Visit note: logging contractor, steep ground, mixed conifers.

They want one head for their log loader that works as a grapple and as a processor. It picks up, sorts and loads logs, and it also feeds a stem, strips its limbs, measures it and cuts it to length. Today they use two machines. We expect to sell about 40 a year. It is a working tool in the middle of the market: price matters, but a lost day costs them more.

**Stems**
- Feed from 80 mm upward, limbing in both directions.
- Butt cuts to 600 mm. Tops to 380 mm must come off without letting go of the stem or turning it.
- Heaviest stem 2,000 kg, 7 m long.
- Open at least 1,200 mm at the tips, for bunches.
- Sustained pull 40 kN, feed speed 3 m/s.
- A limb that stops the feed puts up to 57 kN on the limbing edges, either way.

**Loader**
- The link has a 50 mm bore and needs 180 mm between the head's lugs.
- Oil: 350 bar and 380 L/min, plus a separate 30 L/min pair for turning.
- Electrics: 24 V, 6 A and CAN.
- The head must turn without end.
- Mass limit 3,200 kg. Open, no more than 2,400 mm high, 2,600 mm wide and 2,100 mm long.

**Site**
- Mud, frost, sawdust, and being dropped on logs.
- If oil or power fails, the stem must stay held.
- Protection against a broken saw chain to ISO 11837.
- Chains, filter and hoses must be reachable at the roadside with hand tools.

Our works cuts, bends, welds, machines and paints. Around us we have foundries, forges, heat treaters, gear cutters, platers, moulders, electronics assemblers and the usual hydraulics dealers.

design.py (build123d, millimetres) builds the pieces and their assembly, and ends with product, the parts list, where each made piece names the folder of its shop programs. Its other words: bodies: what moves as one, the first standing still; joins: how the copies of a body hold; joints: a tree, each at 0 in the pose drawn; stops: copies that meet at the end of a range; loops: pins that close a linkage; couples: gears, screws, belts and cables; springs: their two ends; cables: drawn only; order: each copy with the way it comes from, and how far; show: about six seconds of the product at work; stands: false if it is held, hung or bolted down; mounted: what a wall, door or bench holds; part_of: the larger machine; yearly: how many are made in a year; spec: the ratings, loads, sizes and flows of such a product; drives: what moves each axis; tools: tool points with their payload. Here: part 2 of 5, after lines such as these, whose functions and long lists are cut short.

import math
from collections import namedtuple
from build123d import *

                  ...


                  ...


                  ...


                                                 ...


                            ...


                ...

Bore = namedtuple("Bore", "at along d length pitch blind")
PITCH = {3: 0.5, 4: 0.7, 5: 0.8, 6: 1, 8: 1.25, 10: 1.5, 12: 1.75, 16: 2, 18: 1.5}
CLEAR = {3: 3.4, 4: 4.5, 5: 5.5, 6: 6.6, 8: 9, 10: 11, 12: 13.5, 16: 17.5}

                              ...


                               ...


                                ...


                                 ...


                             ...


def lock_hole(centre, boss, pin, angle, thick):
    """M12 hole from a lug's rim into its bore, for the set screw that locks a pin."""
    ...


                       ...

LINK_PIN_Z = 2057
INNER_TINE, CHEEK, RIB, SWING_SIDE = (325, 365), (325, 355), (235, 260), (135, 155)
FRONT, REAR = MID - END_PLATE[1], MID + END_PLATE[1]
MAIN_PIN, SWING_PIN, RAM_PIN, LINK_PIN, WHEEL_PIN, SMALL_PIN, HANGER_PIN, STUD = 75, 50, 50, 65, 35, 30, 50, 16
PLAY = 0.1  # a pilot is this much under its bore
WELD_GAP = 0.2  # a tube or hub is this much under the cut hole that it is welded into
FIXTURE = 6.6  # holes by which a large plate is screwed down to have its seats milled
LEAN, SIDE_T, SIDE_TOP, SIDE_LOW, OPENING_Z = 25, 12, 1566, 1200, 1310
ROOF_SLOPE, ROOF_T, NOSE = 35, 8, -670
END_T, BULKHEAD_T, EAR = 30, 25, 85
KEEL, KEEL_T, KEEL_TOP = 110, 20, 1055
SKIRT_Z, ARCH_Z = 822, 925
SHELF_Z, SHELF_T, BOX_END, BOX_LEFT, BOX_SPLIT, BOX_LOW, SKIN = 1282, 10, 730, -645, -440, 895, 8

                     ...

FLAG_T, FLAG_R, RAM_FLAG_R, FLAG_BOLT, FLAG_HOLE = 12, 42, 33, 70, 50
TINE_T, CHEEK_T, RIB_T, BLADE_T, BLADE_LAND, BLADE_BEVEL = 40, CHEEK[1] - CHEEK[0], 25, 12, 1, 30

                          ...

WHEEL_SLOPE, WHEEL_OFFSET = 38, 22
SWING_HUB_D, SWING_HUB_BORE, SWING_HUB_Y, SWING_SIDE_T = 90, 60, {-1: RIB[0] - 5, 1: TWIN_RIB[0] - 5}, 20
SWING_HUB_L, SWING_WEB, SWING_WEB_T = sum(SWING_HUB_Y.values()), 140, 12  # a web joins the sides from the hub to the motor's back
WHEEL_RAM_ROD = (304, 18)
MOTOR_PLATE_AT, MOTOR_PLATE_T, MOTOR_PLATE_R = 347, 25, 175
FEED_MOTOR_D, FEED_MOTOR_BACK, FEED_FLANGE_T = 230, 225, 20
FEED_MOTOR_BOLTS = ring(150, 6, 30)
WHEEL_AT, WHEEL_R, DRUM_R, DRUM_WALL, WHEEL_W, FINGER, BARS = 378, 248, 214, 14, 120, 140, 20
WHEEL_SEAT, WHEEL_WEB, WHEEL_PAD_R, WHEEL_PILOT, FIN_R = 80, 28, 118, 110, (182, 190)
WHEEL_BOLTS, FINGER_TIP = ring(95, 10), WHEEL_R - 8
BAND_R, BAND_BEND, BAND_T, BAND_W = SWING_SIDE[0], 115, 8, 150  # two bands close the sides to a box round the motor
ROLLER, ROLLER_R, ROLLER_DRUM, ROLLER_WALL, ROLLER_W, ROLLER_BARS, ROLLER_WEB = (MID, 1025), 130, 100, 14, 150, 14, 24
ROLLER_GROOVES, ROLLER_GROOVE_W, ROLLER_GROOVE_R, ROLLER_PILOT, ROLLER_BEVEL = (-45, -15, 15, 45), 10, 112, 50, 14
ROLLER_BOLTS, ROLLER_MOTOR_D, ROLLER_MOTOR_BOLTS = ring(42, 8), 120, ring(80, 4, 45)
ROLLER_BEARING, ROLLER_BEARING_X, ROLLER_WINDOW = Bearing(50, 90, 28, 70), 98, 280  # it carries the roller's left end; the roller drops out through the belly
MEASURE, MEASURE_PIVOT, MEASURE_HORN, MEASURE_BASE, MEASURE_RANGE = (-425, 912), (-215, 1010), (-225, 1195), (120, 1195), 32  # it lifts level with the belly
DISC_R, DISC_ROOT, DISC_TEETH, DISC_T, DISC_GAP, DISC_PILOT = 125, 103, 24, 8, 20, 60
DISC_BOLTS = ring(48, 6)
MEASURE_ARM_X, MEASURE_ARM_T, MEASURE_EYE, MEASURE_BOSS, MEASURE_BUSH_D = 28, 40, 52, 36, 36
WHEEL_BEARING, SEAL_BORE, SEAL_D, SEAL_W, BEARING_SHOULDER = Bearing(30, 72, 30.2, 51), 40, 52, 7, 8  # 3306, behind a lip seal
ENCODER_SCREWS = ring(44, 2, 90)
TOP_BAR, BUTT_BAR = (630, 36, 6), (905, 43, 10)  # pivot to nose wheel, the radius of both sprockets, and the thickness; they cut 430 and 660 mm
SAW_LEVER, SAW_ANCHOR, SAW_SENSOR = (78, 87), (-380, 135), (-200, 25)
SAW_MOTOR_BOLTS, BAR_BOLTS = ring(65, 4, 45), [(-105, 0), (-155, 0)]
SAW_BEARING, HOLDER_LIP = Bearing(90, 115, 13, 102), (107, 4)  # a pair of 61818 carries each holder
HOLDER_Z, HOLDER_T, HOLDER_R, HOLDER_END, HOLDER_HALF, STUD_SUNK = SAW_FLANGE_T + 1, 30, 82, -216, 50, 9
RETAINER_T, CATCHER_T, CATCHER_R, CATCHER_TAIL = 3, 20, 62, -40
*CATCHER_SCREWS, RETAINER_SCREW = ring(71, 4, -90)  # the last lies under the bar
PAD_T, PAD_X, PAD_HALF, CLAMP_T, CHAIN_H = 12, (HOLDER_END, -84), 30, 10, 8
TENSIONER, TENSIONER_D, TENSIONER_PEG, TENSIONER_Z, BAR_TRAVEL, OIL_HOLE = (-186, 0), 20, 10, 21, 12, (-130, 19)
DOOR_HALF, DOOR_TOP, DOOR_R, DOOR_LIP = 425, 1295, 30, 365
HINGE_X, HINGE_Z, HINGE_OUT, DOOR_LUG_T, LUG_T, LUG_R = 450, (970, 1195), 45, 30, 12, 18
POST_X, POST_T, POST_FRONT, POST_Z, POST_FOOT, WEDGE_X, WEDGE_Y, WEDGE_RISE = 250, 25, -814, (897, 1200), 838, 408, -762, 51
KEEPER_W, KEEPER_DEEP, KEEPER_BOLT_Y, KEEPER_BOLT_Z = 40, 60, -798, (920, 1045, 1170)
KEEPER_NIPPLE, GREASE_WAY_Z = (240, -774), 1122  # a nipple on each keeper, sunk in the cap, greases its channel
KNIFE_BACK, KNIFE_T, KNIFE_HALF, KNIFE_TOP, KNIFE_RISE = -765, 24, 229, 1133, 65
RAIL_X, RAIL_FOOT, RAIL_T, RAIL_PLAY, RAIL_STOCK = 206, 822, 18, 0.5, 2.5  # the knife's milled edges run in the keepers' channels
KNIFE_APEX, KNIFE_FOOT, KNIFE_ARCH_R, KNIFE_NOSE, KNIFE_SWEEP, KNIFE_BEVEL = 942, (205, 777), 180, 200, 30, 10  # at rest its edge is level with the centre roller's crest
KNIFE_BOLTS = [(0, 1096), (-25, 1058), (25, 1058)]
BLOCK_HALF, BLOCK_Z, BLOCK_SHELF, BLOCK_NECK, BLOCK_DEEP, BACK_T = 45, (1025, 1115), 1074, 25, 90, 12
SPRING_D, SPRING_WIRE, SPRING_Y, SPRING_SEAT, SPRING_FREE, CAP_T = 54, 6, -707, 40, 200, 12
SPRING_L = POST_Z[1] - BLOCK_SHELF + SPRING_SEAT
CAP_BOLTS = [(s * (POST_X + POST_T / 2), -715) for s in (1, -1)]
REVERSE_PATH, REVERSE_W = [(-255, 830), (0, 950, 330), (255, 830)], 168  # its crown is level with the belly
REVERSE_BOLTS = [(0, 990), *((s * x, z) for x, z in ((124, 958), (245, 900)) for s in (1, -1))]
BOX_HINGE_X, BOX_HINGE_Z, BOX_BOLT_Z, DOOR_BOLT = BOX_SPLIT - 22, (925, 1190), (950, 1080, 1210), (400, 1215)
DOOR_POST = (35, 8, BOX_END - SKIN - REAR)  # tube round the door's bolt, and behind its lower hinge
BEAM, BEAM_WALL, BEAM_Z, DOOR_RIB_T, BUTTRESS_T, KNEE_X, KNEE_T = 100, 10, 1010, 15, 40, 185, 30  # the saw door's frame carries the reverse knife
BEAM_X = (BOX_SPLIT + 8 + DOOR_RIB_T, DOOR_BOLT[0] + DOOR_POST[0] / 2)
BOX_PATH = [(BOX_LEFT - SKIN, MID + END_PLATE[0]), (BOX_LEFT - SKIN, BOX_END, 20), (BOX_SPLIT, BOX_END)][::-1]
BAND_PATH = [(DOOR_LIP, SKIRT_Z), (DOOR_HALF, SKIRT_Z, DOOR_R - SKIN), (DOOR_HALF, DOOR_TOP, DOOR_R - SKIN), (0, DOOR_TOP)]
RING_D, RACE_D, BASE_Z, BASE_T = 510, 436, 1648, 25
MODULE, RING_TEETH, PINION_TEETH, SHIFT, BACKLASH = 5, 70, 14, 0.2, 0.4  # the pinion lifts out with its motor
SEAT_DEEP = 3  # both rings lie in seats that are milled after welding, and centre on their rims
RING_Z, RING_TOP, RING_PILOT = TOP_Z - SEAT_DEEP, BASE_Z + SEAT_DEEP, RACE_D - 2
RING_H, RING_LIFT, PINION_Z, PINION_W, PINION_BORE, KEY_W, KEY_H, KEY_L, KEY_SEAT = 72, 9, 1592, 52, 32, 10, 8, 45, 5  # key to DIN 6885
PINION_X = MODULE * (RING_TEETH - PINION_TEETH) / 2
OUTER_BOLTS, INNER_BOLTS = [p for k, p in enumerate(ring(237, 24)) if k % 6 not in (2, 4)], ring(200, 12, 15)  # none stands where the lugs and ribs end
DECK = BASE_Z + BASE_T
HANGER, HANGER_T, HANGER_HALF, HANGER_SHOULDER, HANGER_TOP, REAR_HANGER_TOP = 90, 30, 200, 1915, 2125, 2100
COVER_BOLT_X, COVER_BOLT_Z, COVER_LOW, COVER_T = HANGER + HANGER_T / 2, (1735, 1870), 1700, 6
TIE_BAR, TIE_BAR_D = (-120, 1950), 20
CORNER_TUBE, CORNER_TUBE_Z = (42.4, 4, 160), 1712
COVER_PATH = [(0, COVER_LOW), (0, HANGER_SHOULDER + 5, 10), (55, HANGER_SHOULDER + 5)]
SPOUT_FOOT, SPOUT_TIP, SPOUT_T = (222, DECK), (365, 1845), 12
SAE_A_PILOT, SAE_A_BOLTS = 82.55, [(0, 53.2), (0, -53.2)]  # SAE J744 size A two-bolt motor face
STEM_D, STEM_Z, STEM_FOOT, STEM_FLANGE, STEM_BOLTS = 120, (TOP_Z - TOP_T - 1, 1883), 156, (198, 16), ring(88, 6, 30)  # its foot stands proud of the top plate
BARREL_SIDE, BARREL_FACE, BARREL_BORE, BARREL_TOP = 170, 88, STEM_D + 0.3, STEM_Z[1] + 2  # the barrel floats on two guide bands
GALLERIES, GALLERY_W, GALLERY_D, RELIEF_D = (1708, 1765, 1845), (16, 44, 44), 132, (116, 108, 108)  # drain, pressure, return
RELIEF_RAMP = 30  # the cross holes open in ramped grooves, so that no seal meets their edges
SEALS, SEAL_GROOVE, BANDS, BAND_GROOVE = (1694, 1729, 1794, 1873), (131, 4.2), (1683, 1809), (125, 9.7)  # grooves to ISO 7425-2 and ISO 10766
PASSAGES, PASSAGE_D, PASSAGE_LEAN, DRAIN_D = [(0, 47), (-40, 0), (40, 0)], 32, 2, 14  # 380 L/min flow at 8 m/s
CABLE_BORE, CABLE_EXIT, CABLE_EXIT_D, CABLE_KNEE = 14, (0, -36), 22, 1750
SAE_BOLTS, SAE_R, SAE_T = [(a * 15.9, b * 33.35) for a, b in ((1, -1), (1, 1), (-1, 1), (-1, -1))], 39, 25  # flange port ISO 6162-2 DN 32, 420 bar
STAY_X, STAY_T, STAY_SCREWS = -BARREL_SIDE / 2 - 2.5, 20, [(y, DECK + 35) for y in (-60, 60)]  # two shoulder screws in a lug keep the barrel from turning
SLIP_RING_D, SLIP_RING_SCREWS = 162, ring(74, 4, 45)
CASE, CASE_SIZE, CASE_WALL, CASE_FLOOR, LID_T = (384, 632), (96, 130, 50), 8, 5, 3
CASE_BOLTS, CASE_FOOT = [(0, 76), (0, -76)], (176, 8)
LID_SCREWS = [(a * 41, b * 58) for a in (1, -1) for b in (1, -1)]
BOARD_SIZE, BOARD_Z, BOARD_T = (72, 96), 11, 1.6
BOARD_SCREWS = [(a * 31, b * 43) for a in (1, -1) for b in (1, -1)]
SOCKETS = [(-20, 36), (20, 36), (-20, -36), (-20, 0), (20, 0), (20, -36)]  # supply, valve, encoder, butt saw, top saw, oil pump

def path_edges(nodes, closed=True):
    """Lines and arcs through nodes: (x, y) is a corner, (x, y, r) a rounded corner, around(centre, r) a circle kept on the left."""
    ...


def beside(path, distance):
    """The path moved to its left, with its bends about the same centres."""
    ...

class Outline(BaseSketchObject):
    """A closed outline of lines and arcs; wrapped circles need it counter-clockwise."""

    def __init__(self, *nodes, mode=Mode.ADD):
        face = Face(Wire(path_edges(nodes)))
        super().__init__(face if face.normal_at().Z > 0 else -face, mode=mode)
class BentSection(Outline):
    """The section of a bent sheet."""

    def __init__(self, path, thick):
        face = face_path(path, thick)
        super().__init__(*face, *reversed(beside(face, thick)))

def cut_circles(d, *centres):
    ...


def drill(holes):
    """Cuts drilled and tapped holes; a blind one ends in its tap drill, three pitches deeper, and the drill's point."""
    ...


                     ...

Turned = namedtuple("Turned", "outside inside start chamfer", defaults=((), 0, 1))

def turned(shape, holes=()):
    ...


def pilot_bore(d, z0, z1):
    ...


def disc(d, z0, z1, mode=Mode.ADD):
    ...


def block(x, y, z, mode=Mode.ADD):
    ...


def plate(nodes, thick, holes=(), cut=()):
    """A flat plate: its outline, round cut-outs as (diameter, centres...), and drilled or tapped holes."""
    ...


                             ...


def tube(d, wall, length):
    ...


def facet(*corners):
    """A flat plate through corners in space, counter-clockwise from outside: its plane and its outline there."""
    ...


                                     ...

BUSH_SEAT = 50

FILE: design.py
SWING_HUB = Turned([(SWING_HUB_D, SWING_HUB_L)], [(SWING_HUB_BORE, BUSH_SEAT), (SWING_HUB_BORE - 6, SWING_HUB_L - 2 * BUSH_SEAT), (SWING_HUB_BORE, BUSH_SEAT)])
SWING_HUB_HOLES = [grease_hole(SWING_HUB_D, SWING_HUB_BORE - 6, SWING_HUB_Y[-1])]
def make_swing_hub(): return turned(SWING_HUB, SWING_HUB_HOLES)


def make_swing_side():
    nodes = [around((0, 0), 68), (MOTOR_PLATE_AT, WHEEL_OFFSET - 62), (MOTOR_PLATE_AT, WHEEL_OFFSET + 62)]
    return plate(nodes, SWING_SIDE_T, cut=[(SWING_HUB_D + WELD_GAP, (0, 0)), (WHEEL_PIN, WHEEL_RAM_ROD)])


def make_swing_web(): return plate(rectangle((SWING_HUB_D / 2, SWING_WEB), (-SWING_SIDE[0], SWING_SIDE[0])), SWING_WEB_T)


ROD_LUG_HOLES = [lock_hole(WHEEL_RAM_ROD, 42, WHEEL_PIN, 130, RIB_T)]
def make_rod_lug(): return plate([around(WHEEL_RAM_ROD, 42), (MOTOR_PLATE_AT, WHEEL_OFFSET - 50), (MOTOR_PLATE_AT, WHEEL_OFFSET + 44)], RIB_T, ROD_LUG_HOLES, [(WHEEL_PIN, WHEEL_RAM_ROD)])


MOTOR_PLATE_HOLES = tapped(16, FEED_MOTOR_BOLTS, MOTOR_PLATE_T)
def make_motor_plate(): return plate([around((0, 0), MOTOR_PLATE_R), (RIB[1] + 10, -58, 15), (RIB[1] + 10, 58, 15)], MOTOR_PLATE_T, MOTOR_PLATE_HOLES, [(FEED_MOTOR_D + 3, (0, 0))])


MOTOR_BAND_PATH = [(BAND_R, 0), (BAND_R, BAND_R, BAND_BEND), (-BAND_R, BAND_R, BAND_BEND), (-BAND_R, 0)]


def make_motor_band():
    with BuildPart() as piece:
        with BuildSketch():
            BentSection(MOTOR_BAND_PATH, BAND_T)
        extrude(amount=BAND_W)
    return piece.part


def cleat(sections, ridged=False):
    """A cast bar on a drum, through sections of (z, root radius, crest radius, root width, crest width). Ridged crests slide past each other."""
    def crest(z, r, w): return [(r - w / 2, -w / 2, z), (r, 0, z), (r - w / 2, w / 2, z)] if ridged else [(r, -w / 2, z), (r, w / 2, z)]
    return Solid.make_loft([Wire.make_polygon([(r0, -w0 / 2, z), *crest(z, r1, w1), (r0, w0 / 2, z)]) for z, r0, r1, w0, w1 in sections], ruled=True)


WHEEL_HOLES = [h._replace(length=WHEEL_WEB) for h in drilled(CLEAR[16], WHEEL_BOLTS, WHEEL_SEAT + WHEEL_WEB)]


def wheel_casting(stock=0):
    """Drum with a web and bars; every second bar runs out into a finger, braced by a fin down to the web. The mould parts at z = 0."""
    inner, draft, top = DRUM_R - DRUM_WALL, 4, WHEEL_SEAT + WHEEL_WEB
    bar = [(0, DRUM_R - 7, WHEEL_R, 22, 16), (WHEEL_W, DRUM_R - 9, WHEEL_R - 2.5, 15, 9)]
    with BuildPart() as piece:
        with BuildSketch(Plane.XZ):
            Outline((inner, 0), (DRUM_R, 0), (DRUM_R - draft, WHEEL_W), (inner - 2, WHEEL_W), (inner - 3, top - 5, 8), (WHEEL_PAD_R + 5, top - 5), (WHEEL_PAD_R - stock, top + stock), (0, top + stock),
                    (0, WHEEL_SEAT - stock), (WHEEL_PAD_R - stock, WHEEL_SEAT - stock), (WHEEL_PAD_R + 5, WHEEL_SEAT + 5), (inner - draft, WHEEL_SEAT + 5, 8))
        revolve(axis=Axis.Z)
        with PolarLocations(0, BARS, 180 / BARS):
            add(cleat([(0, DRUM_R - 7, WHEEL_R, 27, 16), (WHEEL_W, DRUM_R - 9, WHEEL_R - 4, 19, 10), (WHEEL_W + FINGER, FINGER_TIP - 8, FINGER_TIP, 7, 5)], ridged=True))
            add(cleat([(top - 12, FIN_R[0], DRUM_R - 9, 18, 22), (WHEEL_W, FIN_R[1], DRUM_R - 9, 14, 19), (WHEEL_W + FINGER, FINGER_TIP - 11, FINGER_TIP - 8, 6, 7)]))
        with PolarLocations(0, BARS):
            add(cleat(bar))
    return piece.part


def make_feed_wheel():
    with BuildPart() as piece:
        add(wheel_casting())
        pilot_bore(WHEEL_PILOT, WHEEL_SEAT, WHEEL_SEAT + WHEEL_WEB)
        drill(WHEEL_HOLES)
    return piece.part


# ================================================================ centre roller and measuring wheel
ROLLER_HOLES = [h._replace(length=ROLLER_WEB) for h in drilled(CLEAR[16], ROLLER_BOLTS, ROLLER_WEB / 2)]
ROLLER_PAD_R = 62


def roller_casting(stock=0):
    """Drum with a web in the middle, where the mould parts."""
    half, inner, web = ROLLER_W / 2, ROLLER_DRUM - ROLLER_WALL, ROLLER_WEB / 2
    side = [(ROLLER_DRUM - 2, half), (inner + 1, half), (inner - 2, web - 4, 8), (ROLLER_PAD_R + 4, web - 4), (ROLLER_PAD_R - stock, web + stock), (0, web + stock)]
    end, shoulder = (ROLLER_DRUM - 6, ROLLER_R - ROLLER_BEVEL, 22, 10), (ROLLER_DRUM - 6, ROLLER_R - 2, 23, 11)  # the bars' ends are bevelled clear of the feed wheels
    with BuildPart() as piece:
        with BuildSketch(Plane.XZ):
            Outline((ROLLER_DRUM, 0), *side, *((r, -z, *f) for r, z, *f in reversed(side)))
        revolve(axis=Axis.Z)
        with PolarLocations(0, ROLLER_BARS):
            add(cleat([(-half, *end), (ROLLER_BEVEL - half, *shoulder), (0, ROLLER_DRUM - 6, ROLLER_R, 26, 14), (half - ROLLER_BEVEL, *shoulder), (half, *end)]))
    return piece.part


def make_centre_roller():
    with BuildPart() as piece:
        add(roller_casting())
        with BuildSketch(Plane.XZ):
            with Locations(*((ROLLER_GROOVE_R + 15, z) for z in ROLLER_GROOVES)):
                Rectangle(30, ROLLER_GROOVE_W)
        revolve(axis=Axis.Z, mode=Mode.SUBTRACT)
        pilot_bore(ROLLER_PILOT, -ROLLER_WEB / 2, ROLLER_WEB / 2)
        drill(ROLLER_HOLES)
    return piece.part


JOURNAL_FLANGE, JOURNAL_END = (ROLLER_MOTOR_D - 6, 16), ROLLER_BEARING_X + ROLLER_BEARING.wide - 0.5
JOURNAL = Turned([(ROLLER_PILOT - PLAY, 10), JOURNAL_FLANGE, (58, ROLLER_BEARING_X - ROLLER_WEB / 2 - JOURNAL_FLANGE[1]), (ROLLER_BEARING.bore, JOURNAL_END - ROLLER_BEARING_X)], start=ROLLER_WEB / 2 - 10)
JOURNAL_HOLES = [h._replace(length=JOURNAL_FLANGE[1]) for h in drilled(CLEAR[16], ROLLER_BOLTS, ROLLER_WEB / 2 + JOURNAL_FLANGE[1])] + [blind(10, (0, 0, JOURNAL_END), (0, 0, -1), 20)]
def make_roller_journal(): return turned(JOURNAL, JOURNAL_HOLES)


HOUSING_FLANGE, HOUSING_DEEP = (190, 16), KEEL + KEEL_T - ROLLER_BEARING_X + 4  # the bearing floats in it; the motor locates the roller
HOUSING = Turned([(ROLLER_MOTOR_D - PLAY, HOUSING_DEEP), HOUSING_FLANGE], [(ROLLER_BEARING.outer, HOUSING_DEEP), (ROLLER_BEARING.race + 8, HOUSING_FLANGE[1])], -HOUSING_DEEP)
HOUSING_HOLES = drilled(CLEAR[16], ROLLER_MOTOR_BOLTS, HOUSING_FLANGE[1])
def make_bearing_housing(): return turned(HOUSING, HOUSING_HOLES)


def make_measuring_disc():
    tips, roots = ring(DISC_R, DISC_TEETH), ring(DISC_ROOT, DISC_TEETH, 180 / DISC_TEETH)
    return plate([n for tip, root in zip(tips, roots) for n in ((*tip, 1), (*root, 4))], DISC_T, cut=[(DISC_PILOT + 0.3, (0, 0)), (CLEAR[8], *DISC_BOLTS)])


BEARING_X = MEASURE_ARM_X + BEARING_SHOULDER
SPINDLE_END = BEARING_X + WHEEL_BEARING.wide - 0.5
SPINDLE = Turned([(DISC_PILOT, DISC_T), (120, DISC_GAP), (DISC_PILOT, DISC_T), (SEAL_BORE, BEARING_X - DISC_GAP / 2 - DISC_T), (WHEEL_BEARING.bore, SPINDLE_END - BEARING_X)], start=-DISC_GAP / 2 - DISC_T)
SPINDLE_HOLES = [h._replace(length=DISC_GAP) for h in drilled(CLEAR[8], DISC_BOLTS, DISC_GAP / 2)] + [blind(10, (0, 0, SPINDLE_END), (0, 0, -1), 20)]
def make_measuring_spindle(): return turned(SPINDLE, SPINDLE_HOLES)


MEASURE_NIPPLE = nipple_hole(MEASURE_PIVOT, MEASURE_BOSS, MEASURE_BUSH_D, -20, MEASURE_ARM_T)  # it feeds the gap between the two bushes
MEASURE_ARM_FIXTURE = [between(MEASURE, MEASURE_PIVOT, 0.3), between(MEASURE, MEASURE_PIVOT, 0.7), between(MEASURE_PIVOT, MEASURE_HORN, 0.4)]
MEASURE_ARM_HOLES = [blind(12, (*MEASURE_HORN, MEASURE_ARM_T), (0, 0, -1), 22)] + [blind(5, (*p, MEASURE_ARM_T), (0, 0, -1), 12) for p in offsets(MEASURE, ENCODER_SCREWS)] + [MEASURE_NIPPLE]


def make_measuring_arm():
    with BuildPart() as piece:
        with BuildSketch():
            Outline(around(MEASURE, MEASURE_EYE), around(MEASURE_PIVOT, MEASURE_BOSS), around(MEASURE_HORN, 22), (MEASURE_PIVOT[0] - 35, MEASURE_PIVOT[1] + 25, 40))
            cut_circles(SEAL_D, MEASURE)
            cut_circles(MEASURE_BUSH_D, MEASURE_PIVOT)
        extrude(amount=MEASURE_ARM_T)
        with Locations(MEASURE):
            disc(WHEEL_BEARING.outer, BEARING_SHOULDER, MEASURE_ARM_T, Mode.SUBTRACT)
        drill(MEASURE_ARM_HOLES + drilled(FIXTURE, MEASURE_ARM_FIXTURE, MEASURE_ARM_T))
    return piece.part


SPACER_D, SPACER_WALL = 42.4, 6
LONG_SPACER, SHORT_SPACER = KEEL + MEASURE_ARM_X - 4, KEEL - MEASURE_ARM_X - MEASURE_ARM_T - 4
def make_long_spacer(): return tube(SPACER_D, SPACER_WALL, LONG_SPACER)
def make_short_spacer(): return tube(SPACER_D, SPACER_WALL, SHORT_SPACER)


WASHER_T, JOURNAL_WASHER_T = 4, 10


def end_washer(d, thick=WASHER_T):
    with BuildPart() as piece:
        with BuildSketch():
            Circle(d / 2)
            cut_circles(CLEAR[10], (0, 0))
        extrude(amount=thick)
    return piece.part


def make_spindle_washer(): return end_washer(40)
def make_journal_washer(): return end_washer(60, JOURNAL_WASHER_T)
def make_pinion_washer(): return end_washer(46)


# ================================================================ saws
OIL_INLET = Bore((OIL_HOLE[0], HOLDER_HALF, HOLDER_T / 2), (0, -1, 0), 10, 10, 1, True)  # chain oil goes in at the holder's edge and up to the bar
TENSIONER_WAY = Bore((HOLDER_END, 0, TENSIONER_Z), (1, 0, 0), CLEAR[10], TENSIONER[0] - HOLDER_END - TENSIONER_D / 2, 0, False)
HOLDER_HOLES = (drilled(TENSIONER_D + BAR_TRAVEL, [TENSIONER], HOLDER_T) + tapped(12, BAR_BOLTS + [SAW_LEVER], HOLDER_T) + tapped(8, CATCHER_SCREWS, HOLDER_T) + tapped(6, [RETAINER_SCREW], HOLDER_T)
                + [TENSIONER_WAY, OIL_INLET, bore_between(OIL_INLET.at, (*OIL_HOLE, HOLDER_T / 2), 6), bore_between((*OIL_HOLE, HOLDER_T), (*OIL_HOLE, HOLDER_T / 2), 5)])


def holder_blank():
    nodes = [around((0, 0), HOLDER_R), around(SAW_LEVER, 22), around((0, 0), HOLDER_R), (-72, HOLDER_HALF, 20), (HOLDER_END, HOLDER_HALF, 15), (HOLDER_END, -HOLDER_HALF, 15)]
    return plate(nodes, HOLDER_T, cut=[(HOLDER_LIP[0], (0, 0))])


def make_bar_holder():
    with BuildPart() as piece:
        add(holder_blank())
        disc(SAW_BEARING.outer, HOLDER_LIP[1], HOLDER_T, Mode.SUBTRACT)
        with Locations(SAW_LEVER):
            disc(STUD, HOLDER_T - STUD_SUNK, HOLDER_T, Mode.SUBTRACT)  # the screw's shoulder is let in
        drill(HOLDER_HOLES)
    return piece.part


def make_bearing_retainer():
    with BuildPart() as piece:
        with BuildSketch():
            Circle(HOLDER_R)
            cut_circles(HOLDER_LIP[0] + 2, (0, 0))
            cut_circles(CLEAR[8], *CATCHER_SCREWS)
            cut_circles(CLEAR[6], RETAINER_SCREW)
        extrude(amount=RETAINER_T)
    return piece.part


CATCHER_HOLES = drilled(CLEAR[8], CATCHER_SCREWS, CATCHER_T)


def make_chain_catcher():
    with BuildPart() as piece:
        with BuildSketch():
            Outline((CATCHER_TAIL, -HOLDER_R, 6), around((0, 0), HOLDER_R), (CATCHER_TAIL, HOLDER_R, 6))
            Outline((CATCHER_TAIL, -CATCHER_R), around((0, 0), CATCHER_R), (CATCHER_TAIL, CATCHER_R), mode=Mode.SUBTRACT)
        extrude(amount=CATCHER_T)
        drill(CATCHER_HOLES)
    return piece.part


def make_bar_pad():
    with BuildPart() as piece:
        with BuildSketch():
            Outline(*rectangle(PAD_X, (-PAD_HALF, PAD_HALF), 10))
            cut_circles(CLEAR[12], *BAR_BOLTS)
            for spot, wide in ((TENSIONER, TENSIONER_PEG + 0.5), (OIL_HOLE, 9)):
                with Locations(spot):
                    SlotCenterToCenter(BAR_TRAVEL, wide, mode=Mode.SUBTRACT)
        extrude(amount=PAD_T)
    return piece.part


def make_bar_clamp(): return plate(rectangle(PAD_X, (-PAD_HALF, PAD_HALF), 10), CLAMP_T, cut=[(CLEAR[12], *BAR_BOLTS)])


TENSION_PIN = Turned([(TENSIONER_D, 20), (TENSIONER_PEG, PAD_T + TOP_BAR[2] - 0.2)], start=HOLDER_T - 20.3, chamfer=0.5)
TENSION_PIN_HOLES = [Bore((-TENSIONER_D / 2, 0, TENSIONER_Z), (1, 0, 0), 10, TENSIONER_D, PITCH[10], False)]
def make_tension_pin(): return turned(TENSION_PIN, TENSION_PIN_HOLES)  # a screw draws it, and the bar with it, away from the sprocket


# ================================================================ knife door and top knife
DOOR_DEEP = FRONT - NOSE - SKIN


def make_door_face():
    return plate([(0, ARCH_Z + 45, 150), (205, SKIRT_Z + 8, 100), (DOOR_LIP, SKIRT_Z), (DOOR_HALF, SKIRT_Z, DOOR_R), (DOOR_HALF, DOOR_TOP, DOOR_R),
                  (-DOOR_HALF, DOOR_TOP, DOOR_R), (-DOOR_HALF, SKIRT_Z, DOOR_R), (-DOOR_LIP, SKIRT_Z), (-205, SKIRT_Z + 8, 100)], SKIN)


def make_door_band():
    with BuildPart() as piece:
        with BuildSketch():
            BentSection(BAND_PATH, SKIN)
        extrude(amount=DOOR_DEEP)
    return piece.part


DOOR_LUG_HOLES = drilled(16.5, [(0, 0)], DOOR_LUG_T)
def make_door_lug(): return plate([(DOOR_HALF - HINGE_X, -30), around((0, 0), LUG_R), (DOOR_HALF - HINGE_X, 30)], DOOR_LUG_T, DOOR_LUG_HOLES)


def make_latch_lug():
    root, tip = DOOR_HALF - HINGE_X, 24
    return plate([(root, -34), (tip, -26, 6), (tip, -9), (-9, -9, 9), (-9, 9, 9), (tip, 9), (tip, 26, 6), (root, 34)], LUG_T)


POST_HOLES = drilled(CLEAR[16], [(KEEPER_BOLT_Y, z) for z in KEEPER_BOLT_Z], POST_T) + [blind(12, (CAP_BOLTS[0][1], POST_Z[1], POST_T / 2), (0, -1, 0), 26)]
def make_guide_post(): return plate([(POST_FRONT, POST_Z[0]), (NOSE, POST_FOOT), (NOSE, POST_Z[1]), (POST_FRONT, POST_Z[1])], POST_T, POST_HOLES)


POST_EDGE = POST_X + POST_T
def wedge_end(z, rise): return (POST_EDGE, WEDGE_Y, z), (POST_EDGE, NOSE, z + rise), (WEDGE_X, NOSE, z + rise)
WEDGE_FOOT, WEDGE_HEAD = wedge_end(POST_Z[0] + 4, -WEDGE_RISE), wedge_end(POST_Z[1] - SKIN, WEDGE_RISE)
WEDGE, TOE, BROW = facet(*WEDGE_FOOT[::2], *WEDGE_HEAD[::-2]), facet(*WEDGE_FOOT), facet(*WEDGE_HEAD)  # the same triangle closes both ends of the cheek
def make_guide_cheek(): return plate(WEDGE[1], SKIN)
def make_guide_toe(): return plate(TOE[1], SKIN)


KEEPER_X, KEEPER_BACK = POST_X - KEEPER_W, POST_FRONT + KEEPER_DEEP
CHANNEL_X, CHANNEL_Y = KNIFE_HALF + 1, (KNIFE_BACK - RAIL_T - RAIL_PLAY, KNIFE_BACK + RAIL_PLAY)


def keeper_bolts(s): return [Bore((s * POST_X, KEEPER_BOLT_Y, z), (-s, 0, 0), 16, KEEPER_W, PITCH[16], False) for z in KEEPER_BOLT_Z]
def keeper_nipple(s): return Bore((s * KEEPER_NIPPLE[0], KEEPER_NIPPLE[1], POST_Z[1]), (0, 0, -1), 10, 8, 1, True)


def keeper_holes(s):
    top, knee = keeper_nipple(s), (s * KEEPER_NIPPLE[0], KEEPER_NIPPLE[1], GREASE_WAY_Z)
    return [*keeper_bolts(s), bore_between(top.at, tuple(Vector(knee) - (0, 0, 4)), tap_drill(top)), top, bore_between((s * CHANNEL_X, *knee[1:]), knee, 5)]


def keeper(s):
    with BuildPart() as piece:
        block((s * KEEPER_X, s * POST_X), (POST_FRONT, KEEPER_BACK), POST_Z)
        block((0, s * CHANNEL_X), CHANNEL_Y, POST_Z, Mode.SUBTRACT)
        drill(keeper_holes(s))
    return piece.part


def make_right_keeper(): return keeper(1)
def make_left_keeper(): return keeper(-1)


def make_knife_back():
    with BuildPart() as piece:
        with BuildSketch():
            Outline((0, KNIFE_APEX + 50, 150), (POST_X, 875), (POST_X, POST_Z[1]), (-POST_X, POST_Z[1]), (-POST_X, 875))
            Outline(*rectangle((-BLOCK_HALF - 9, BLOCK_HALF + 9), (BLOCK_Z[0], BLOCK_Z[1] + KNIFE_RISE), 8), mode=Mode.SUBTRACT)  # its ends stop the knife, so it is square
        extrude(amount=BACK_T)
    return piece.part


def make_spring_cap():
    return plate([(-POST_EDGE, NOSE - 1), (-POST_EDGE, POST_FRONT), (-KEEPER_X, POST_FRONT), (0, KNIFE_BACK + 10, 700), (KEEPER_X, POST_FRONT), (POST_EDGE, POST_FRONT), (POST_EDGE, NOSE - 1)], CAP_T, cut=[(CLEAR[12], *CAP_BOLTS), (24, KEEPER_NIPPLE, flip(KEEPER_NIPPLE))])


SPRING_SPIGOT = Turned([(SPRING_D - 2 * SPRING_WIRE - 3, 30)])
def make_spring_spigot(): return turned(SPRING_SPIGOT)
def make_knife_spring(): return tube(SPRING_D, SPRING_WIRE, SPRING_L)


BLOCK_HOLES = [Bore((x, KNIFE_BACK, z), (0, 1, 0), 16, 19, PITCH[16], z < BLOCK_SHELF) for x, z in KNIFE_BOLTS]
BLOCK_HOLES[0] = BLOCK_HOLES[0]._replace(length=BLOCK_NECK)


def make_spring_block():
    with BuildPart() as piece:
        block((-BLOCK_HALF, BLOCK_HALF), (KNIFE_BACK, KNIFE_BACK + BLOCK_DEEP), BLOCK_Z)
        block((-50, 50), (KNIFE_BACK + BLOCK_NECK, KNIFE_BACK + 100), (BLOCK_SHELF, BLOCK_Z[1]), Mode.SUBTRACT)
        with Locations((0, SPRING_Y)):
            disc(SPRING_D + 2, BLOCK_SHELF - SPRING_SEAT, BLOCK_SHELF, Mode.SUBTRACT)
        drill(BLOCK_HOLES)
    return piece.part


KNIFE_ARCH = [flip(KNIFE_FOOT), (0, KNIFE_APEX, KNIFE_ARCH_R), KNIFE_FOOT]
KNIFE_HOLES = drilled(CLEAR[16], KNIFE_BOLTS, KNIFE_T)
KNIFE_EDGE = Plane((0, KNIFE_APEX - 40, KNIFE_NOSE), (1, 0, 0), (0, -sin(KNIFE_SWEEP), cos(KNIFE_SWEEP)))
EDGE_LIFT, EDGE_CAST = 4, 5  # the draft of the hood's inside, and its edge as cast


def hood_arch(lift):
    (x0, y0), apex, (x1, y1) = beside(KNIFE_ARCH, lift)
    return [(x0 + lift, y0 + 0.8 * lift), apex, (x1 - lift, y1 + 0.8 * lift)]


EDGE_ARCH = [(x, (y - KNIFE_EDGE.origin.Y) / cos(KNIFE_SWEEP), *(0.88 * v for v in r)) for x, y, *r in hood_arch(EDGE_LIFT)]  # as it lies in the edge's plane
EDGE_PATH, BEVEL_DEEP = [between(EDGE_ARCH[1], EDGE_ARCH[0], 1.1), EDGE_ARCH[1], between(EDGE_ARCH[1], EDGE_ARCH[2], 1.1)], 45


def knife_casting():
    """Back plate with an arched hood that thins to its edge, and three ribs. The mould parts at z = 0."""
    def section(inner, thick): return Wire(path_edges([*inner, *reversed(beside(inner, thick))]))

    def rib(top, foot, high):
        return Solid.make_loft([Wire.make_polygon([(x - w, z, KNIFE_T - 4), (x + w, z, KNIFE_T - 4), (x + 6, z, h), (x - 6, z, h)]) for x, z, h, w in ((*top, KNIFE_T + 2, 8), (*foot, high, 14))], ruled=True)

    foot, half, low = beside(KNIFE_ARCH, 8), KNIFE_HALF + RAIL_STOCK, KNIFE_FOOT[1] + 15
    with BuildPart() as piece:
        add(Solid.make_loft([Wire(path_edges([(d - half, low + d), (foot[0][0], low + d), (0, foot[1][1] + d, foot[1][2]), (foot[2][0], low + d), (half - d, low + d),
                                              (half - d, KNIFE_TOP - d, 8), (d - half, KNIFE_TOP - d, 8)])).moved(Pos(0, 0, z)) for z, d in ((0, 0), (KNIFE_T, 0.6))], ruled=True))
        add(Solid.make_loft([section(hood_arch(0), 32), KNIFE_EDGE.offset(-40).location * Pos(0, -40 * tan(KNIFE_SWEEP) - 1) * section(EDGE_ARCH, 21), KNIFE_EDGE.location * section(EDGE_ARCH, EDGE_CAST)], ruled=True))
        for s in (1, -1):
            add(rib((s * 184, KNIFE_TOP - 23), (s * 128, KNIFE_APEX - 84), 80))
        add(rib((0, KNIFE_APEX + 75), (0, KNIFE_APEX - 35), 105))
    return piece.part


def rail(s): return rectangle((s * RAIL_X, s * (KNIFE_HALF + 9)), (RAIL_FOOT, KNIFE_TOP + 15), 9)  # what is milled off an edge

def make_top_knife():
    path = KNIFE_EDGE.location * Wire(path_edges(EDGE_PATH, closed=False))
    with BuildPart() as piece:
        add(knife_casting())
        with BuildSketch(Plane(path @ 0, KNIFE_EDGE.z_dir.cross(path % 0), path % 0)):  # the edge is ground from outside to a land
            Outline((BLADE_LAND, 1), (BLADE_LAND, 0), (BLADE_LAND + BEVEL_DEEP * tan(KNIFE_BEVEL), -BEVEL_DEEP), (25, -BEVEL_DEEP), (25, 1))
        sweep(path=path, mode=Mode.SUBTRACT)
        for s in (1, -1):
            block((s * KNIFE_HALF, s * POST_X), (KNIFE_FOOT[1], KNIFE_TOP), (0, KNIFE_T), Mode.SUBTRACT)
        with BuildSketch(Plane.XY.offset(RAIL_T)):
            for s in (1, -1):
                Outline(*rail(s))
        extrude(amount=KNIFE_T - RAIL_T, mode=Mode.SUBTRACT)
        drill(KNIFE_HOLES)
    return piece.part


# ================================================================ butt saw box and reverse knife
def make_saw_box():
    top = SHELF_Z - SHELF_T
    with BuildPart() as piece:
        with BuildSketch(Plane.XY.offset(SKIRT_Z)):
            BentSection(BOX_PATH, SKIN)
        extrude(amount=top - SKIRT_Z)
        with BuildSketch(Plane.XZ):
            Outline((BOX_SPLIT, SKIRT_Z), (BOX_LEFT + 30, BOX_LOW), (BOX_LEFT - 20, BOX_LOW), (BOX_LEFT - 20, SKIRT_Z))
        extrude(amount=-800, mode=Mode.SUBTRACT)
        drill([Bore((BOX_LEFT - SKIN, REAR - END_T / 2, z), (1, 0, 0), CLEAR[12], SKIN, 0, False) for z in BOX_BOLT_Z])
    return piece.part


SAW_DOOR_TOP, SAW_DOOR_KNEE = SHELF_Z - SHELF_T - 2, 1005
DOOR_END = facet(*((flank(z, SIDE_T), y, z) for y, z in ((REAR, SAW_DOOR_KNEE + 10), (BOX_END - SKIN, SAW_DOOR_KNEE + 10), (BOX_END - SKIN, SAW_DOOR_TOP - 4), (REAR, SAW_DOOR_TOP - 4))))


def make_saw_door():
    nodes = [(BOX_SPLIT + 3, SKIRT_Z - 4), (-330, SKIRT_Z - 10, 150), (0, REVERSE_PATH[1][1] + 5, 230), (330, SKIRT_Z - 10, 150), (420, SKIRT_Z - 10, 60),
             (flank(SAW_DOOR_KNEE, SIDE_T + SKIN), SAW_DOOR_KNEE, 40), (flank(SAW_DOOR_TOP, SIDE_T + SKIN), SAW_DOOR_TOP), (BOX_SPLIT + 3, SAW_DOOR_TOP)]
    return plate(nodes, SKIN, cut=[(CLEAR[16], DOOR_BOLT), (CLEAR[12], *REVERSE_BOLTS)])


BEAM_FACE, KNEE_FOOT = BOX_END - SKIN, 888
BEAM_BACK = BEAM_FACE - BEAM


def make_door_beam():
    with BuildPart() as piece:
        with BuildSketch():
            RectangleRounded(BEAM, BEAM, 2 * BEAM_WALL)
            RectangleRounded(BEAM - 2 * BEAM_WALL, BEAM - 2 * BEAM_WALL, BEAM_WALL, mode=Mode.SUBTRACT)
        extrude(amount=BEAM_X[1] - BEAM_X[0])
    return piece.part


def make_door_buttress():  # it reaches over the saw bar to the rear plate
    low, over, top = BEAM_Z - 10, BEAM_Z + BEAM - 8, SAW_DOOR_TOP - 4
    return plate([(BEAM_BACK - 5, low), (BEAM_FACE, low), (BEAM_FACE, top), (REAR, top), (REAR, over), (BEAM_BACK - 5, over, 15)], BUTTRESS_T)


def make_saw_door_end(): return plate(DOOR_END[1], SKIN)
def make_door_post(): return tube(*DOOR_POST)


def make_door_rib():  # it ties the beam's end to both hinges
    low, top = BOX_HINGE_Z[0] - 25, BOX_HINGE_Z[1] + 25
    return plate([(BEAM_BACK, low), (BEAM_FACE, low), (BEAM_FACE, top), (BEAM_FACE - 20, top), (BEAM_BACK, BEAM_Z + BEAM + 10)], DOOR_RIB_T)


def make_door_knee():  # its saddle fits the beam
    with BuildPart() as piece:
        with BuildSketch():
            Outline((BEAM_FACE - 25, KNEE_FOOT), (BEAM_FACE, KNEE_FOOT), (BEAM_FACE, BEAM_Z + 8), (BEAM_BACK, BEAM_Z + 8), (BEAM_BACK, BEAM_Z - 15))
            with Locations((BEAM_FACE - BEAM / 2, BEAM_Z + BEAM / 2)):
                RectangleRounded(BEAM, BEAM, 2 * BEAM_WALL, mode=Mode.SUBTRACT)
        extrude(amount=KNEE_T)
    return piece.part


def make_door_strap(): return plate([around((0, HINGE_OUT), LUG_R), (30, 0), (130, 0), (130, 12)], DOOR_LUG_T, STRAP_HOLES)
STRAP_HOLES = drilled(16.5, [(0, HINGE_OUT)], DOOR_LUG_T)


def make_reverse_flange():
    low = REVERSE_PATH
    return plate([*low, (285, 880, 15), (262, 925, 20), (0, 1050, 300), (-262, 925, 20), (-285, 880, 15)], BLADE_T, cut=[(CLEAR[12], *REVERSE_BOLTS)])


def make_reverse_knife():
    path = Wire(path_edges(REVERSE_PATH, closed=False))
    way = path.tangent_at(0)
    with BuildPart() as piece:
        with BuildSketch(Plane(path.position_at(0), (-way.Y, way.X, 0), way)):  # x away from the log
            Outline((0, 0), (BLADE_T, 0), (BLADE_T, REVERSE_W - (BLADE_T - BLADE_LAND) / tan(BLADE_BEVEL)), (BLADE_LAND, REVERSE_W), (0, REVERSE_W))
        sweep(path=path)
    return piece.part


# ================================================================ rotator
BASE_FIXTURE = ring(90, 4, 45)
BASE_HOLES = drilled(CLEAR[16], OUTER_BOLTS, BASE_T) + tapped(12, offsets((PINION_X, 0), SAE_A_BOLTS), BASE_T) + drilled(FIXTURE, BASE_FIXTURE, BASE_T)


def base_blank():
    with BuildPart() as piece:
        with BuildSketch():
            Circle(RING_D / 2)
            cut_circles(STEM_D + 4, (0, 0))
            cut_circles(SAE_A_PILOT, (PINION_X, 0))
        extrude(amount=BASE_T)
    return piece.part


def make_rotator_base():
    with BuildPart() as piece:
        add(base_blank())
        with BuildSketch():
            Circle(RING_D / 2)
            Circle((RING_PILOT + PLAY) / 2, mode=Mode.SUBTRACT)
        extrude(amount=SEAT_DEEP, mode=Mode.SUBTRACT)
        drill(BASE_HOLES)
    return piece.part


REAR_HANGER_HOLES = tapped(16, [(0, LINK_PIN_Z - FLAG_BOLT)], HANGER_T) + [blind(12, (s * HANGER_HALF, z, HANGER_T / 2), (-s, 0, 0), 24) for s in (1, -1) for z in COVER_BOLT_Z]
HANGER_HOLES = REAR_HANGER_HOLES + drilled(20, [(0, HANGER_TOP + 3)], HANGER_T)


def hanger_lug(top, holes):
    with BuildPart() as piece:
        with BuildSketch():
            Outline((-HANGER_HALF, DECK), (HANGER_HALF, DECK), (HANGER_HALF, HANGER_SHOULDER, 40), around((0, top), 32), (-HANGER_HALF, HANGER_SHOULDER, 40))
            Outline(*rectangle((-72, 72), (DECK - 20, HANGER_SHOULDER), 12), mode=Mode.SUBTRACT)  # the supply hoses reach the swivel here
            cut_circles(HANGER_PIN, (0, LINK_PIN_Z))
        extrude(amount=HANGER_T)
        drill(holes)
    return piece.part


def make_hanger_lug(): return hanger_lug(HANGER_TOP, HANGER_HOLES)
def make_rear_hanger_lug(): return hanger_lug(REAR_HANGER_TOP, REAR_HANGER_HOLES)
def make_corner_tube(): return tube(*CORNER_TUBE)


LUG_FACE, GUSSET_TOP = HANGER + HANGER_T, 2005
HANGER_RIB_HOLES = [blind(12, (-HANGER_HALF, z, RIB_T / 2), (1, 0, 0), 24) for z in COVER_BOLT_Z]


def make_hanger_rib():
    nodes = [(-HANGER_HALF, DECK), (-LUG_FACE, DECK), (-LUG_FACE, GUSSET_TOP), (-LUG_FACE - 14, GUSSET_TOP, 8), (-LUG_FACE - 32, HANGER_SHOULDER, 25), (-HANGER_HALF, HANGER_SHOULDER, 15)]
    return plate(nodes, RIB_T, HANGER_RIB_HOLES)


def make_spout_side(): return plate([(LUG_FACE, DECK), SPOUT_FOOT, SPOUT_TIP, (185, 1875, 80), (150, GUSSET_TOP, 25), (LUG_FACE, GUSSET_TOP)], SPOUT_T)


SPOUT_LOW = between(SPOUT_FOOT, SPOUT_TIP, 0.25)
SPOUT = facet((COVER_BOLT_X, *SPOUT_TIP), (-COVER_BOLT_X, *SPOUT_TIP), (-COVER_BOLT_X, *SPOUT_LOW), (COVER_BOLT_X, *SPOUT_LOW))
UNIONS = [(COVER_BOLT_X + x, 45) for x in (-50, 50)]  # the carrier's two rotator hoses are coupled here
SPOUT_HOLES = tapped(18, UNIONS, SKIN)
def make_spout_back(): return plate(SPOUT[1], SKIN, SPOUT_HOLES)
def make_tie_bar(): return tube(TIE_BAR_D, 0, 2 * HANGER)


def make_rotator_cover():
    half = LUG_FACE + 5
    with BuildPart() as piece:
        with BuildSketch():
            BentSection(COVER_PATH, COVER_T)
        extrude(amount=half, both=True)
        for s in (1, -1):
            block((-10, 60), (HANGER_SHOULDER - 12, 2000), (s * (HANGER - 2), s * half), Mode.SUBTRACT)  # the lip lies between the lugs
            block((-10, 10), (COVER_BOLT_Z[0] + 25, COVER_BOLT_Z[1] - 25), (s * (half - 22), s * half), Mode.SUBTRACT)
            drill([Bore((0, z, s * COVER_BOLT_X), (-1, 0, 0), CLEAR[12], COVER_T, 0, False) for z in COVER_BOLT_Z])
    return piece.part


def gear_outline(teeth, thick, r0, r1, root=0):
    """Involute teeth from radius r0 to r1, that thick on the pitch circle, with that fillet at their roots."""
    pitch = MODULE * teeth / 2
    base = pitch * cos(20)
    def involute(r): return math.degrees(math.tan(a := math.acos(base / max(r, base))) - a)
    def point(r, angle): return (r * cos(angle), r * sin(angle))
    low = max(r0, base)
    radii = [low + (r1 - low) * f for f in (0, 0.08, 0.25, 0.55, 1)]
    halves = [math.degrees(thick / 2 / pitch) + involute(pitch) - involute(r) for r in radii]
    edges = []
    for k in range(teeth):
        a, step, foot = 360 * k / teeth, 360 / teeth, halves[0] + math.degrees(root / r0)
        edges += [Edge.make_spline([Vector(*point(r, a + s * h)) for r, h in zip(radii, halves)]) for s in (-1, 1)]
        for s in (-1, 1) * bool(root):
            edges.append(Edge.make_line(point(r0 + root, a + s * halves[0]), point(low, a + s * halves[0])))
            edges.append(Edge.make_tangent_arc(point(r0 + root, a + s * halves[0]), point(-1, a + s * halves[0]), point(r0, a + s * foot)))
        edges.append(Edge.make_three_point_arc(point(r1, a - halves[-1]), point(r1, a), point(r1, a + halves[-1])))
        edges.append(Edge.make_three_point_arc(point(r0, a + foot), point(r0, a + step / 2), point(r0, a + step - foot)))
    return Face(Wire(edges))


TOOTH = MODULE * (math.pi / 2 + 2 * SHIFT * tan(20))
PINION_R = MODULE * (PINION_TEETH / 2 + SHIFT + 1)
PINION_BLANK = Turned([(2 * PINION_R, PINION_W)], [(PINION_BORE, PINION_W)], 0, 0.5)
KEYWAY = PINION_BORE / 2 + 3.3


def make_pinion():
    with BuildPart() as piece:
        with BuildSketch():
            add(gear_outline(PINION_TEETH, TOOTH - BACKLASH / 2, PINION_R - 2.25 * MODULE, PINION_R, 0.45 * MODULE))
        extrude(amount=PINION_W)
        add(turned(PINION_BLANK), mode=Mode.INTERSECT)
        block((0, KEYWAY), (-KEY_W / 2, KEY_W / 2), (0, PINION_W), Mode.SUBTRACT)
    return piece.part


def relief(z, wide, d):
    """Radius and z along a ramped groove of the stem."""
    run = (STEM_D - d) / 2 / tan(RELIEF_RAMP)
    return [(STEM_D / 2, z - wide / 2 - 2), (d / 2, z - wide / 2 - 2 + run), (d / 2, z + wide / 2 + 2 - run), (STEM_D / 2, z + wide / 2 + 2)]


def flange_port(plane):
    """The four M12 holes of an ISO 6162-2 port; the flange's O-ring seals on the flat face between them."""
    return [blind(12, tuple(plane.from_local_coords(p)), tuple(-plane.z_dir), 18) for p in SAE_BOLTS]


RELIEFS = [relief(*groove) for groove in zip(GALLERIES, GALLERY_W, RELIEF_D)]
RELIEFS.append([(STEM_D / 2, STEM_Z[1] - 7), (STEM_D / 2 - 2, STEM_Z[1])])  # the lead-in for the seals
STEM = Turned([(STEM_FOOT - PLAY, RING_Z - STEM_Z[0]), STEM_FLANGE, (STEM_D, STEM_Z[1] - RING_Z - STEM_FLANGE[1])], start=STEM_Z[0])
STEM_PORTS = [Plane((*p, STEM_Z[0]), (math.copysign(1, p[0]), 0, 0), (0, 0, -1)) for p in PASSAGES[1:]]
STEM_DRAIN = blind(18, (*PASSAGES[0], STEM_Z[0]), (0, 0, 1), 14)  # port ISO 9974-1, sealed on the flat face
STEM_HOLES = [h._replace(length=STEM_FLANGE[1]) for h in drilled(CLEAR[10], STEM_BOLTS, RING_Z + STEM_FLANGE[1])] + [h for port in STEM_PORTS for h in flange_port(port)]
STEM_HOLES += [bore_between((0, 0, STEM_Z[1]), (0, 0, CABLE_KNEE - 5), CABLE_BORE), bore_between((*CABLE_EXIT, STEM_Z[0] - 3), (0, 0, CABLE_KNEE), CABLE_EXIT_D)]
STEM_HOLES += [blind(16, (0, 0, STEM_Z[1]), (0, 0, -1), 22), STEM_DRAIN]  # the first is for the slip ring's rotor
STEM_HOLES += [bore_between(STEM_DRAIN.at, (*PASSAGES[0], GALLERIES[0] + 2), tap_drill(STEM_DRAIN)), bore_between((0, STEM_D / 2, GALLERIES[0]), (*PASSAGES[0], GALLERIES[0]), 12)]
for (x, _), z in zip(PASSAGES[1:], GALLERIES[1:]):  # pressure and return lean in, to leave a wall under the other's groove
    top = x - math.copysign((z - STEM_Z[0]) * tan(PASSAGE_LEAN), x)
    STEM_HOLES += [bore_between((x, 0, STEM_Z[0] - 1), (top, 0, z + 10), PASSAGE_D), bore_between((math.copysign(STEM_D / 2, x), 0, z), (top, 0, z), PASSAGE_D - 2)]


def make_swivel_stem():
    with BuildPart() as piece:
        add(turned(STEM))
        with BuildSketch(Plane.XZ):
            for groove in RELIEFS:
                Outline(*groove, (STEM_D, groove[-1][1]), (STEM_D, groove[0][1]))
        revolve(axis=Axis.Z, mode=Mode.SUBTRACT)
        drill(STEM_HOLES)
    return piece.part


BARREL_GROOVES = [*((z, GALLERY_D, wide) for z, wide in zip(GALLERIES, GALLERY_W)), *((z, *SEAL_GROOVE) for z in SEALS), *((z, *BAND_GROOVE) for z in BANDS)]
BARREL_PORTS = [Plane((0, BARREL_FACE, z), (0, 0, 1), (0, 1, 0)) for z in GALLERIES[1:]]
BARREL_DRAIN = Bore((0, BARREL_FACE, GALLERIES[0]), (0, -1, 0), 18, 14, PITCH[18], True)  # port ISO 9974-1, sealed on the flat face
BARREL_HOLES = [h for port in BARREL_PORTS for h in (bore_between(tuple(port.origin), (0, STEM_D / 2 - 4, port.origin.Z), PASSAGE_D), *flange_port(port))]
BARREL_HOLES += [BARREL_DRAIN, bore_between(BARREL_DRAIN.at, (0, STEM_D / 2, GALLERIES[0]), DRAIN_D)]
BARREL_HOLES += [blind(12, (-BARREL_SIDE / 2, *p), (1, 0, 0), 22) for p in STAY_SCREWS] + [blind(6, (*p, BARREL_TOP), (0, 0, -1), 12) for p in SLIP_RING_SCREWS]


def make_swivel_barrel():
    with BuildPart() as piece:
        block((-BARREL_SIDE / 2, BARREL_SIDE / 2), (BARREL_FACE - BARREL_SIDE + 1, BARREL_FACE), (DECK, BARREL_TOP))
        pilot_bore(BARREL_BORE, DECK, BARREL_TOP)
        for z, d, wide in BARREL_GROOVES:
            disc(d, z - wide / 2, z + wide / 2, Mode.SUBTRACT)
        drill(BARREL_HOLES)
    return piece.part


STAY_HOLES = drilled(STUD + 2, STAY_SCREWS, STAY_T)
def make_swivel_stay(): return plate(rectangle((-HANGER + 2, HANGER - 2), (DECK, STAY_SCREWS[0][1] + 25)), STAY_T, STAY_HOLES)


# ================================================================ control module
CASE_HOLES = [blind(4, (*p, CASE_SIZE[2]), (0, 0, -1), 12) for p in LID_SCREWS] + [blind(3, (*p, BOARD_Z), (0, 0, -1), 6) for p in BOARD_SCREWS] + drilled(CLEAR[8], CASE_BOLTS, CASE_FOOT[1])
CASE_ROOM = (CASE_SIZE[0] - 2 * CASE_WALL, CASE_SIZE[1] - 3 * CASE_WALL - 2)
CASE_POCKETS = [(CASE_ROOM, CASE_SIZE[2], BOARD_Z), ((CASE_ROOM[0], 2 * BOARD_SCREWS[0][1] - 8), BOARD_Z, CASE_FLOOR), ((2 * BOARD_SCREWS[0][0] - 8, CASE_ROOM[1]), BOARD_Z, CASE_FLOOR)]


def make_module_case():
    with BuildPart() as piece:
        block((-CASE_SIZE[0] / 2, CASE_SIZE[0] / 2), (-CASE_FOOT[0] / 2, CASE_FOOT[0] / 2), (0, CASE_FOOT[1]))
        block((-CASE_SIZE[0] / 2, CASE_SIZE[0] / 2), (-CASE_SIZE[1] / 2, CASE_SIZE[1] / 2), (0, CASE_SIZE[2]))
        for size, _, z in CASE_POCKETS:  # the board lies on the four corners that are left
            with BuildSketch(Plane.XY.offset(z)):
                RectangleRounded(*size, 7)
            extrude(amount=CASE_SIZE[2], mode=Mode.SUBTRACT)
        drill(CASE_HOLES)
    return piece.part


def case_rim(): return rectangle((-CASE_SIZE[0] / 2, CASE_SIZE[0] / 2), (-CASE_SIZE[1] / 2, CASE_SIZE[1] / 2), 3)
def make_module_lid(): return plate(case_rim(), LID_T, cut=[(CLEAR[4], *LID_SCREWS), (16.3, *SOCKETS)])


def make_module_gasket():
    with BuildPart() as piece:
        with BuildSketch():
            Outline(*case_rim())
            RectangleRounded(*CASE_ROOM, 7, mode=Mode.SUBTRACT)
            cut_circles(CLEAR[4], *LID_SCREWS)
        extrude(amount=GASKET_T)
    return piece.part


GASKET_T, GASKET_SET = 2, 1.6  # free, and under the lid
def make_control_board(): return plate(rectangle((-BOARD_SIZE[0] / 2, BOARD_SIZE[0] / 2), (-BOARD_SIZE[1] / 2, BOARD_SIZE[1] / 2), 4), BOARD_T, cut=[(3.2, *BOARD_SCREWS)])


# ================================================================ bought parts
HEXAGON = {6: (10, 4), 8: (13, 5.3), 10: (16, 6.4), 12: (18, 7.5), 16: (24, 10)}  # across flats, head height
SOCKET = {3: 2.5, 4: 3, 5: 4, 6: 5, 8: 6, 10: 8, 12: 10, 16: 14}
CAP_HEAD = {3: 5.5, 4: 7, 5: 8.5, 6: 10, 8: 13, 10: 16, 12: 18, 16: 24}


def hexagon(flats, z0, z1, mode=Mode.ADD):
    add(Solid.extrude(Face(Wire.make_polygon([(x, y, z0) for x, y in ring(flats / 2 / cos(30), 6)])), (0, 0, z1 - z0)), mode=mode)


def make_bolt(d, length):  # ISO 4017
    flats, high = HEXAGON[d]
    with BuildPart() as piece:
        hexagon(flats, 0, high)
        add(Solid.make_cone(flats / 2 + high / tan(30), flats / 2, high), mode=Mode.INTERSECT)
        disc(d, -length, 0)
    return piece.part


def make_cap_screw(d, length):  # ISO 4762
    with BuildPart() as piece:
        disc(CAP_HEAD[d], 0, d)
        disc(d, -length, 0)
        hexagon(SOCKET[d], d * 0.45, d, Mode.SUBTRACT)
    return piece.part


def make_low_head_screw():  # DIN 7984, M10 x 25
    with BuildPart() as piece:
        disc(CAP_HEAD[10], 0, 6)
        disc(10, -25, 0)
        hexagon(7, 1.5, 6, Mode.SUBTRACT)
    return piece.part


def make_set_screw(d, length):  # ISO 4026
    with BuildPart() as piece:
        disc(d, -length, 0)
        chamfer(piece.edges().sort_by(Axis.Z)[0], 1.5)
        hexagon(d / 2, -d / 2, 0, Mode.SUBTRACT)
    return piece.part


NUT_H = {8: (6.8, 9.2), 10: (8.4, 11.4), 12: (10.8, 14.4), 16: (14.8, 19.6)}  # the hexagon, and over the insert


def make_lock_nut(d):  # ISO 7040
    flats, (body, high) = HEXAGON[d][0], NUT_H[d]
    with BuildPart() as piece:
        hexagon(flats, 0, body)
        disc(0.9 * flats, body, high)
        disc(d, 0, high, Mode.SUBTRACT)
    return piece.part


SHOULDER = (12, 18, 24, 11)  # thread, its length, head diameter, head height


def make_shoulder_screw(d, length):  # ISO 7379; z = 0 is the shoulder
    screw, deep, head, high = SHOULDER
    with BuildPart() as piece:
        disc(screw, -deep, 0)
        disc(d - 0.04, 0, length)
        disc(head, length, length + high)
        hexagon(d / 2, length + high / 2, length + high, Mode.SUBTRACT)
    return piece.part


SWING_BOLT_L = 65


def make_swing_bolt():  # DIN 444, M16
    with BuildPart() as piece:
        with BuildSketch(Plane.XZ):
            Circle(16)
        extrude(amount=DOOR_LUG_T / 2, both=True)
        disc(16, 0, SWING_BOLT_L)
        with BuildSketch(Plane.XZ):
            Circle(8.2)
        extrude(amount=DOOR_LUG_T, both=True, mode=Mode.SUBTRACT)
    return piece.part


def make_hinge_pin_leaf():  # weld-on hinge 16 x 80
    with BuildPart() as piece:
        disc(16, -40, 0)
        disc(9, 0, 25)
    return piece.part


def make_hinge_socket_leaf():
    with BuildPart() as piece:
        disc(16, 0.2, 40)
        disc(9.1, 0, 27, Mode.SUBTRACT)
    return piece.part


GREASE_NIPPLE_D = 10  # thread, major diameter
GREASE_NIPPLE_DEEP = 5.5  # length of the thread
GREASE_NIPPLE_AF = 11  # hexagon, across flats
GREASE_NIPPLE_BODY = 3  # height of the hexagon
GREASE_NIPPLE_ANGLE = 0  # the head's lean from the thread's axis
GREASE_NIPPLE_Z = 3  # height at which the head's axis leaves the thread's
GREASE_NIPPLE_OUT = 0  # along the head's axis to its foot
GREASE_NIPPLE_HEAD = 6.5  # diameter of the head's bead, which the coupler grips


def make_grease_nipple_nipple():
    lean = math.radians(GREASE_NIPPLE_ANGLE)
    along = (math.sin(lean), 0, math.cos(lean))
    with BuildPart() as nipple:
        Cylinder(GREASE_NIPPLE_D / 2, GREASE_NIPPLE_DEEP, align=(Align.CENTER, Align.CENTER, Align.MAX))
        chamfer(nipple.edges().group_by(Axis.Z)[0], 0.6)
        with BuildSketch():
            RegularPolygon(GREASE_NIPPLE_AF / 2, 6, major_radius=False, rotation=30)  # a flat faces +x
        extrude(amount=GREASE_NIPPLE_BODY)
        with BuildSketch(Plane(origin=(0, 0, GREASE_NIPPLE_Z), x_dir=(along[2], 0, -along[0]), z_dir=(0, -1, 0))):  # half the head
            f = GREASE_NIPPLE_OUT
            Polygon((0, 0), (3, 0), (3, f), (2.45, f + 1.4), (2.45, f + 2.8), (GREASE_NIPPLE_HEAD / 2, f + 3.8), (GREASE_NIPPLE_HEAD / 2, f + 4.9), (1.6, f + 7.5), (0, f + 7.5), align=None)
        revolve(axis=Axis((0, 0, GREASE_NIPPLE_Z), along))
        with Locations(Plane(origin=(0, 0, GREASE_NIPPLE_Z), x_dir=(along[2], 0, -along[0]), z_dir=along).offset(GREASE_NIPPLE_OUT + 7.5)):
            Cylinder(1, 1, mode=Mode.SUBTRACT)
            with Locations((0, 0, -0.9)):
                Sphere(0.9)  # the ball that closes it
        with Locations((0, 0, -GREASE_NIPPLE_DEEP)):
            Cylinder(1.25, GREASE_NIPPLE_DEEP + GREASE_NIPPLE_Z, align=(Align.CENTER, Align.CENTER, Align.MIN), mode=Mode.SUBTRACT)
    return nipple.part


ELBOW = (45, 0, 26)
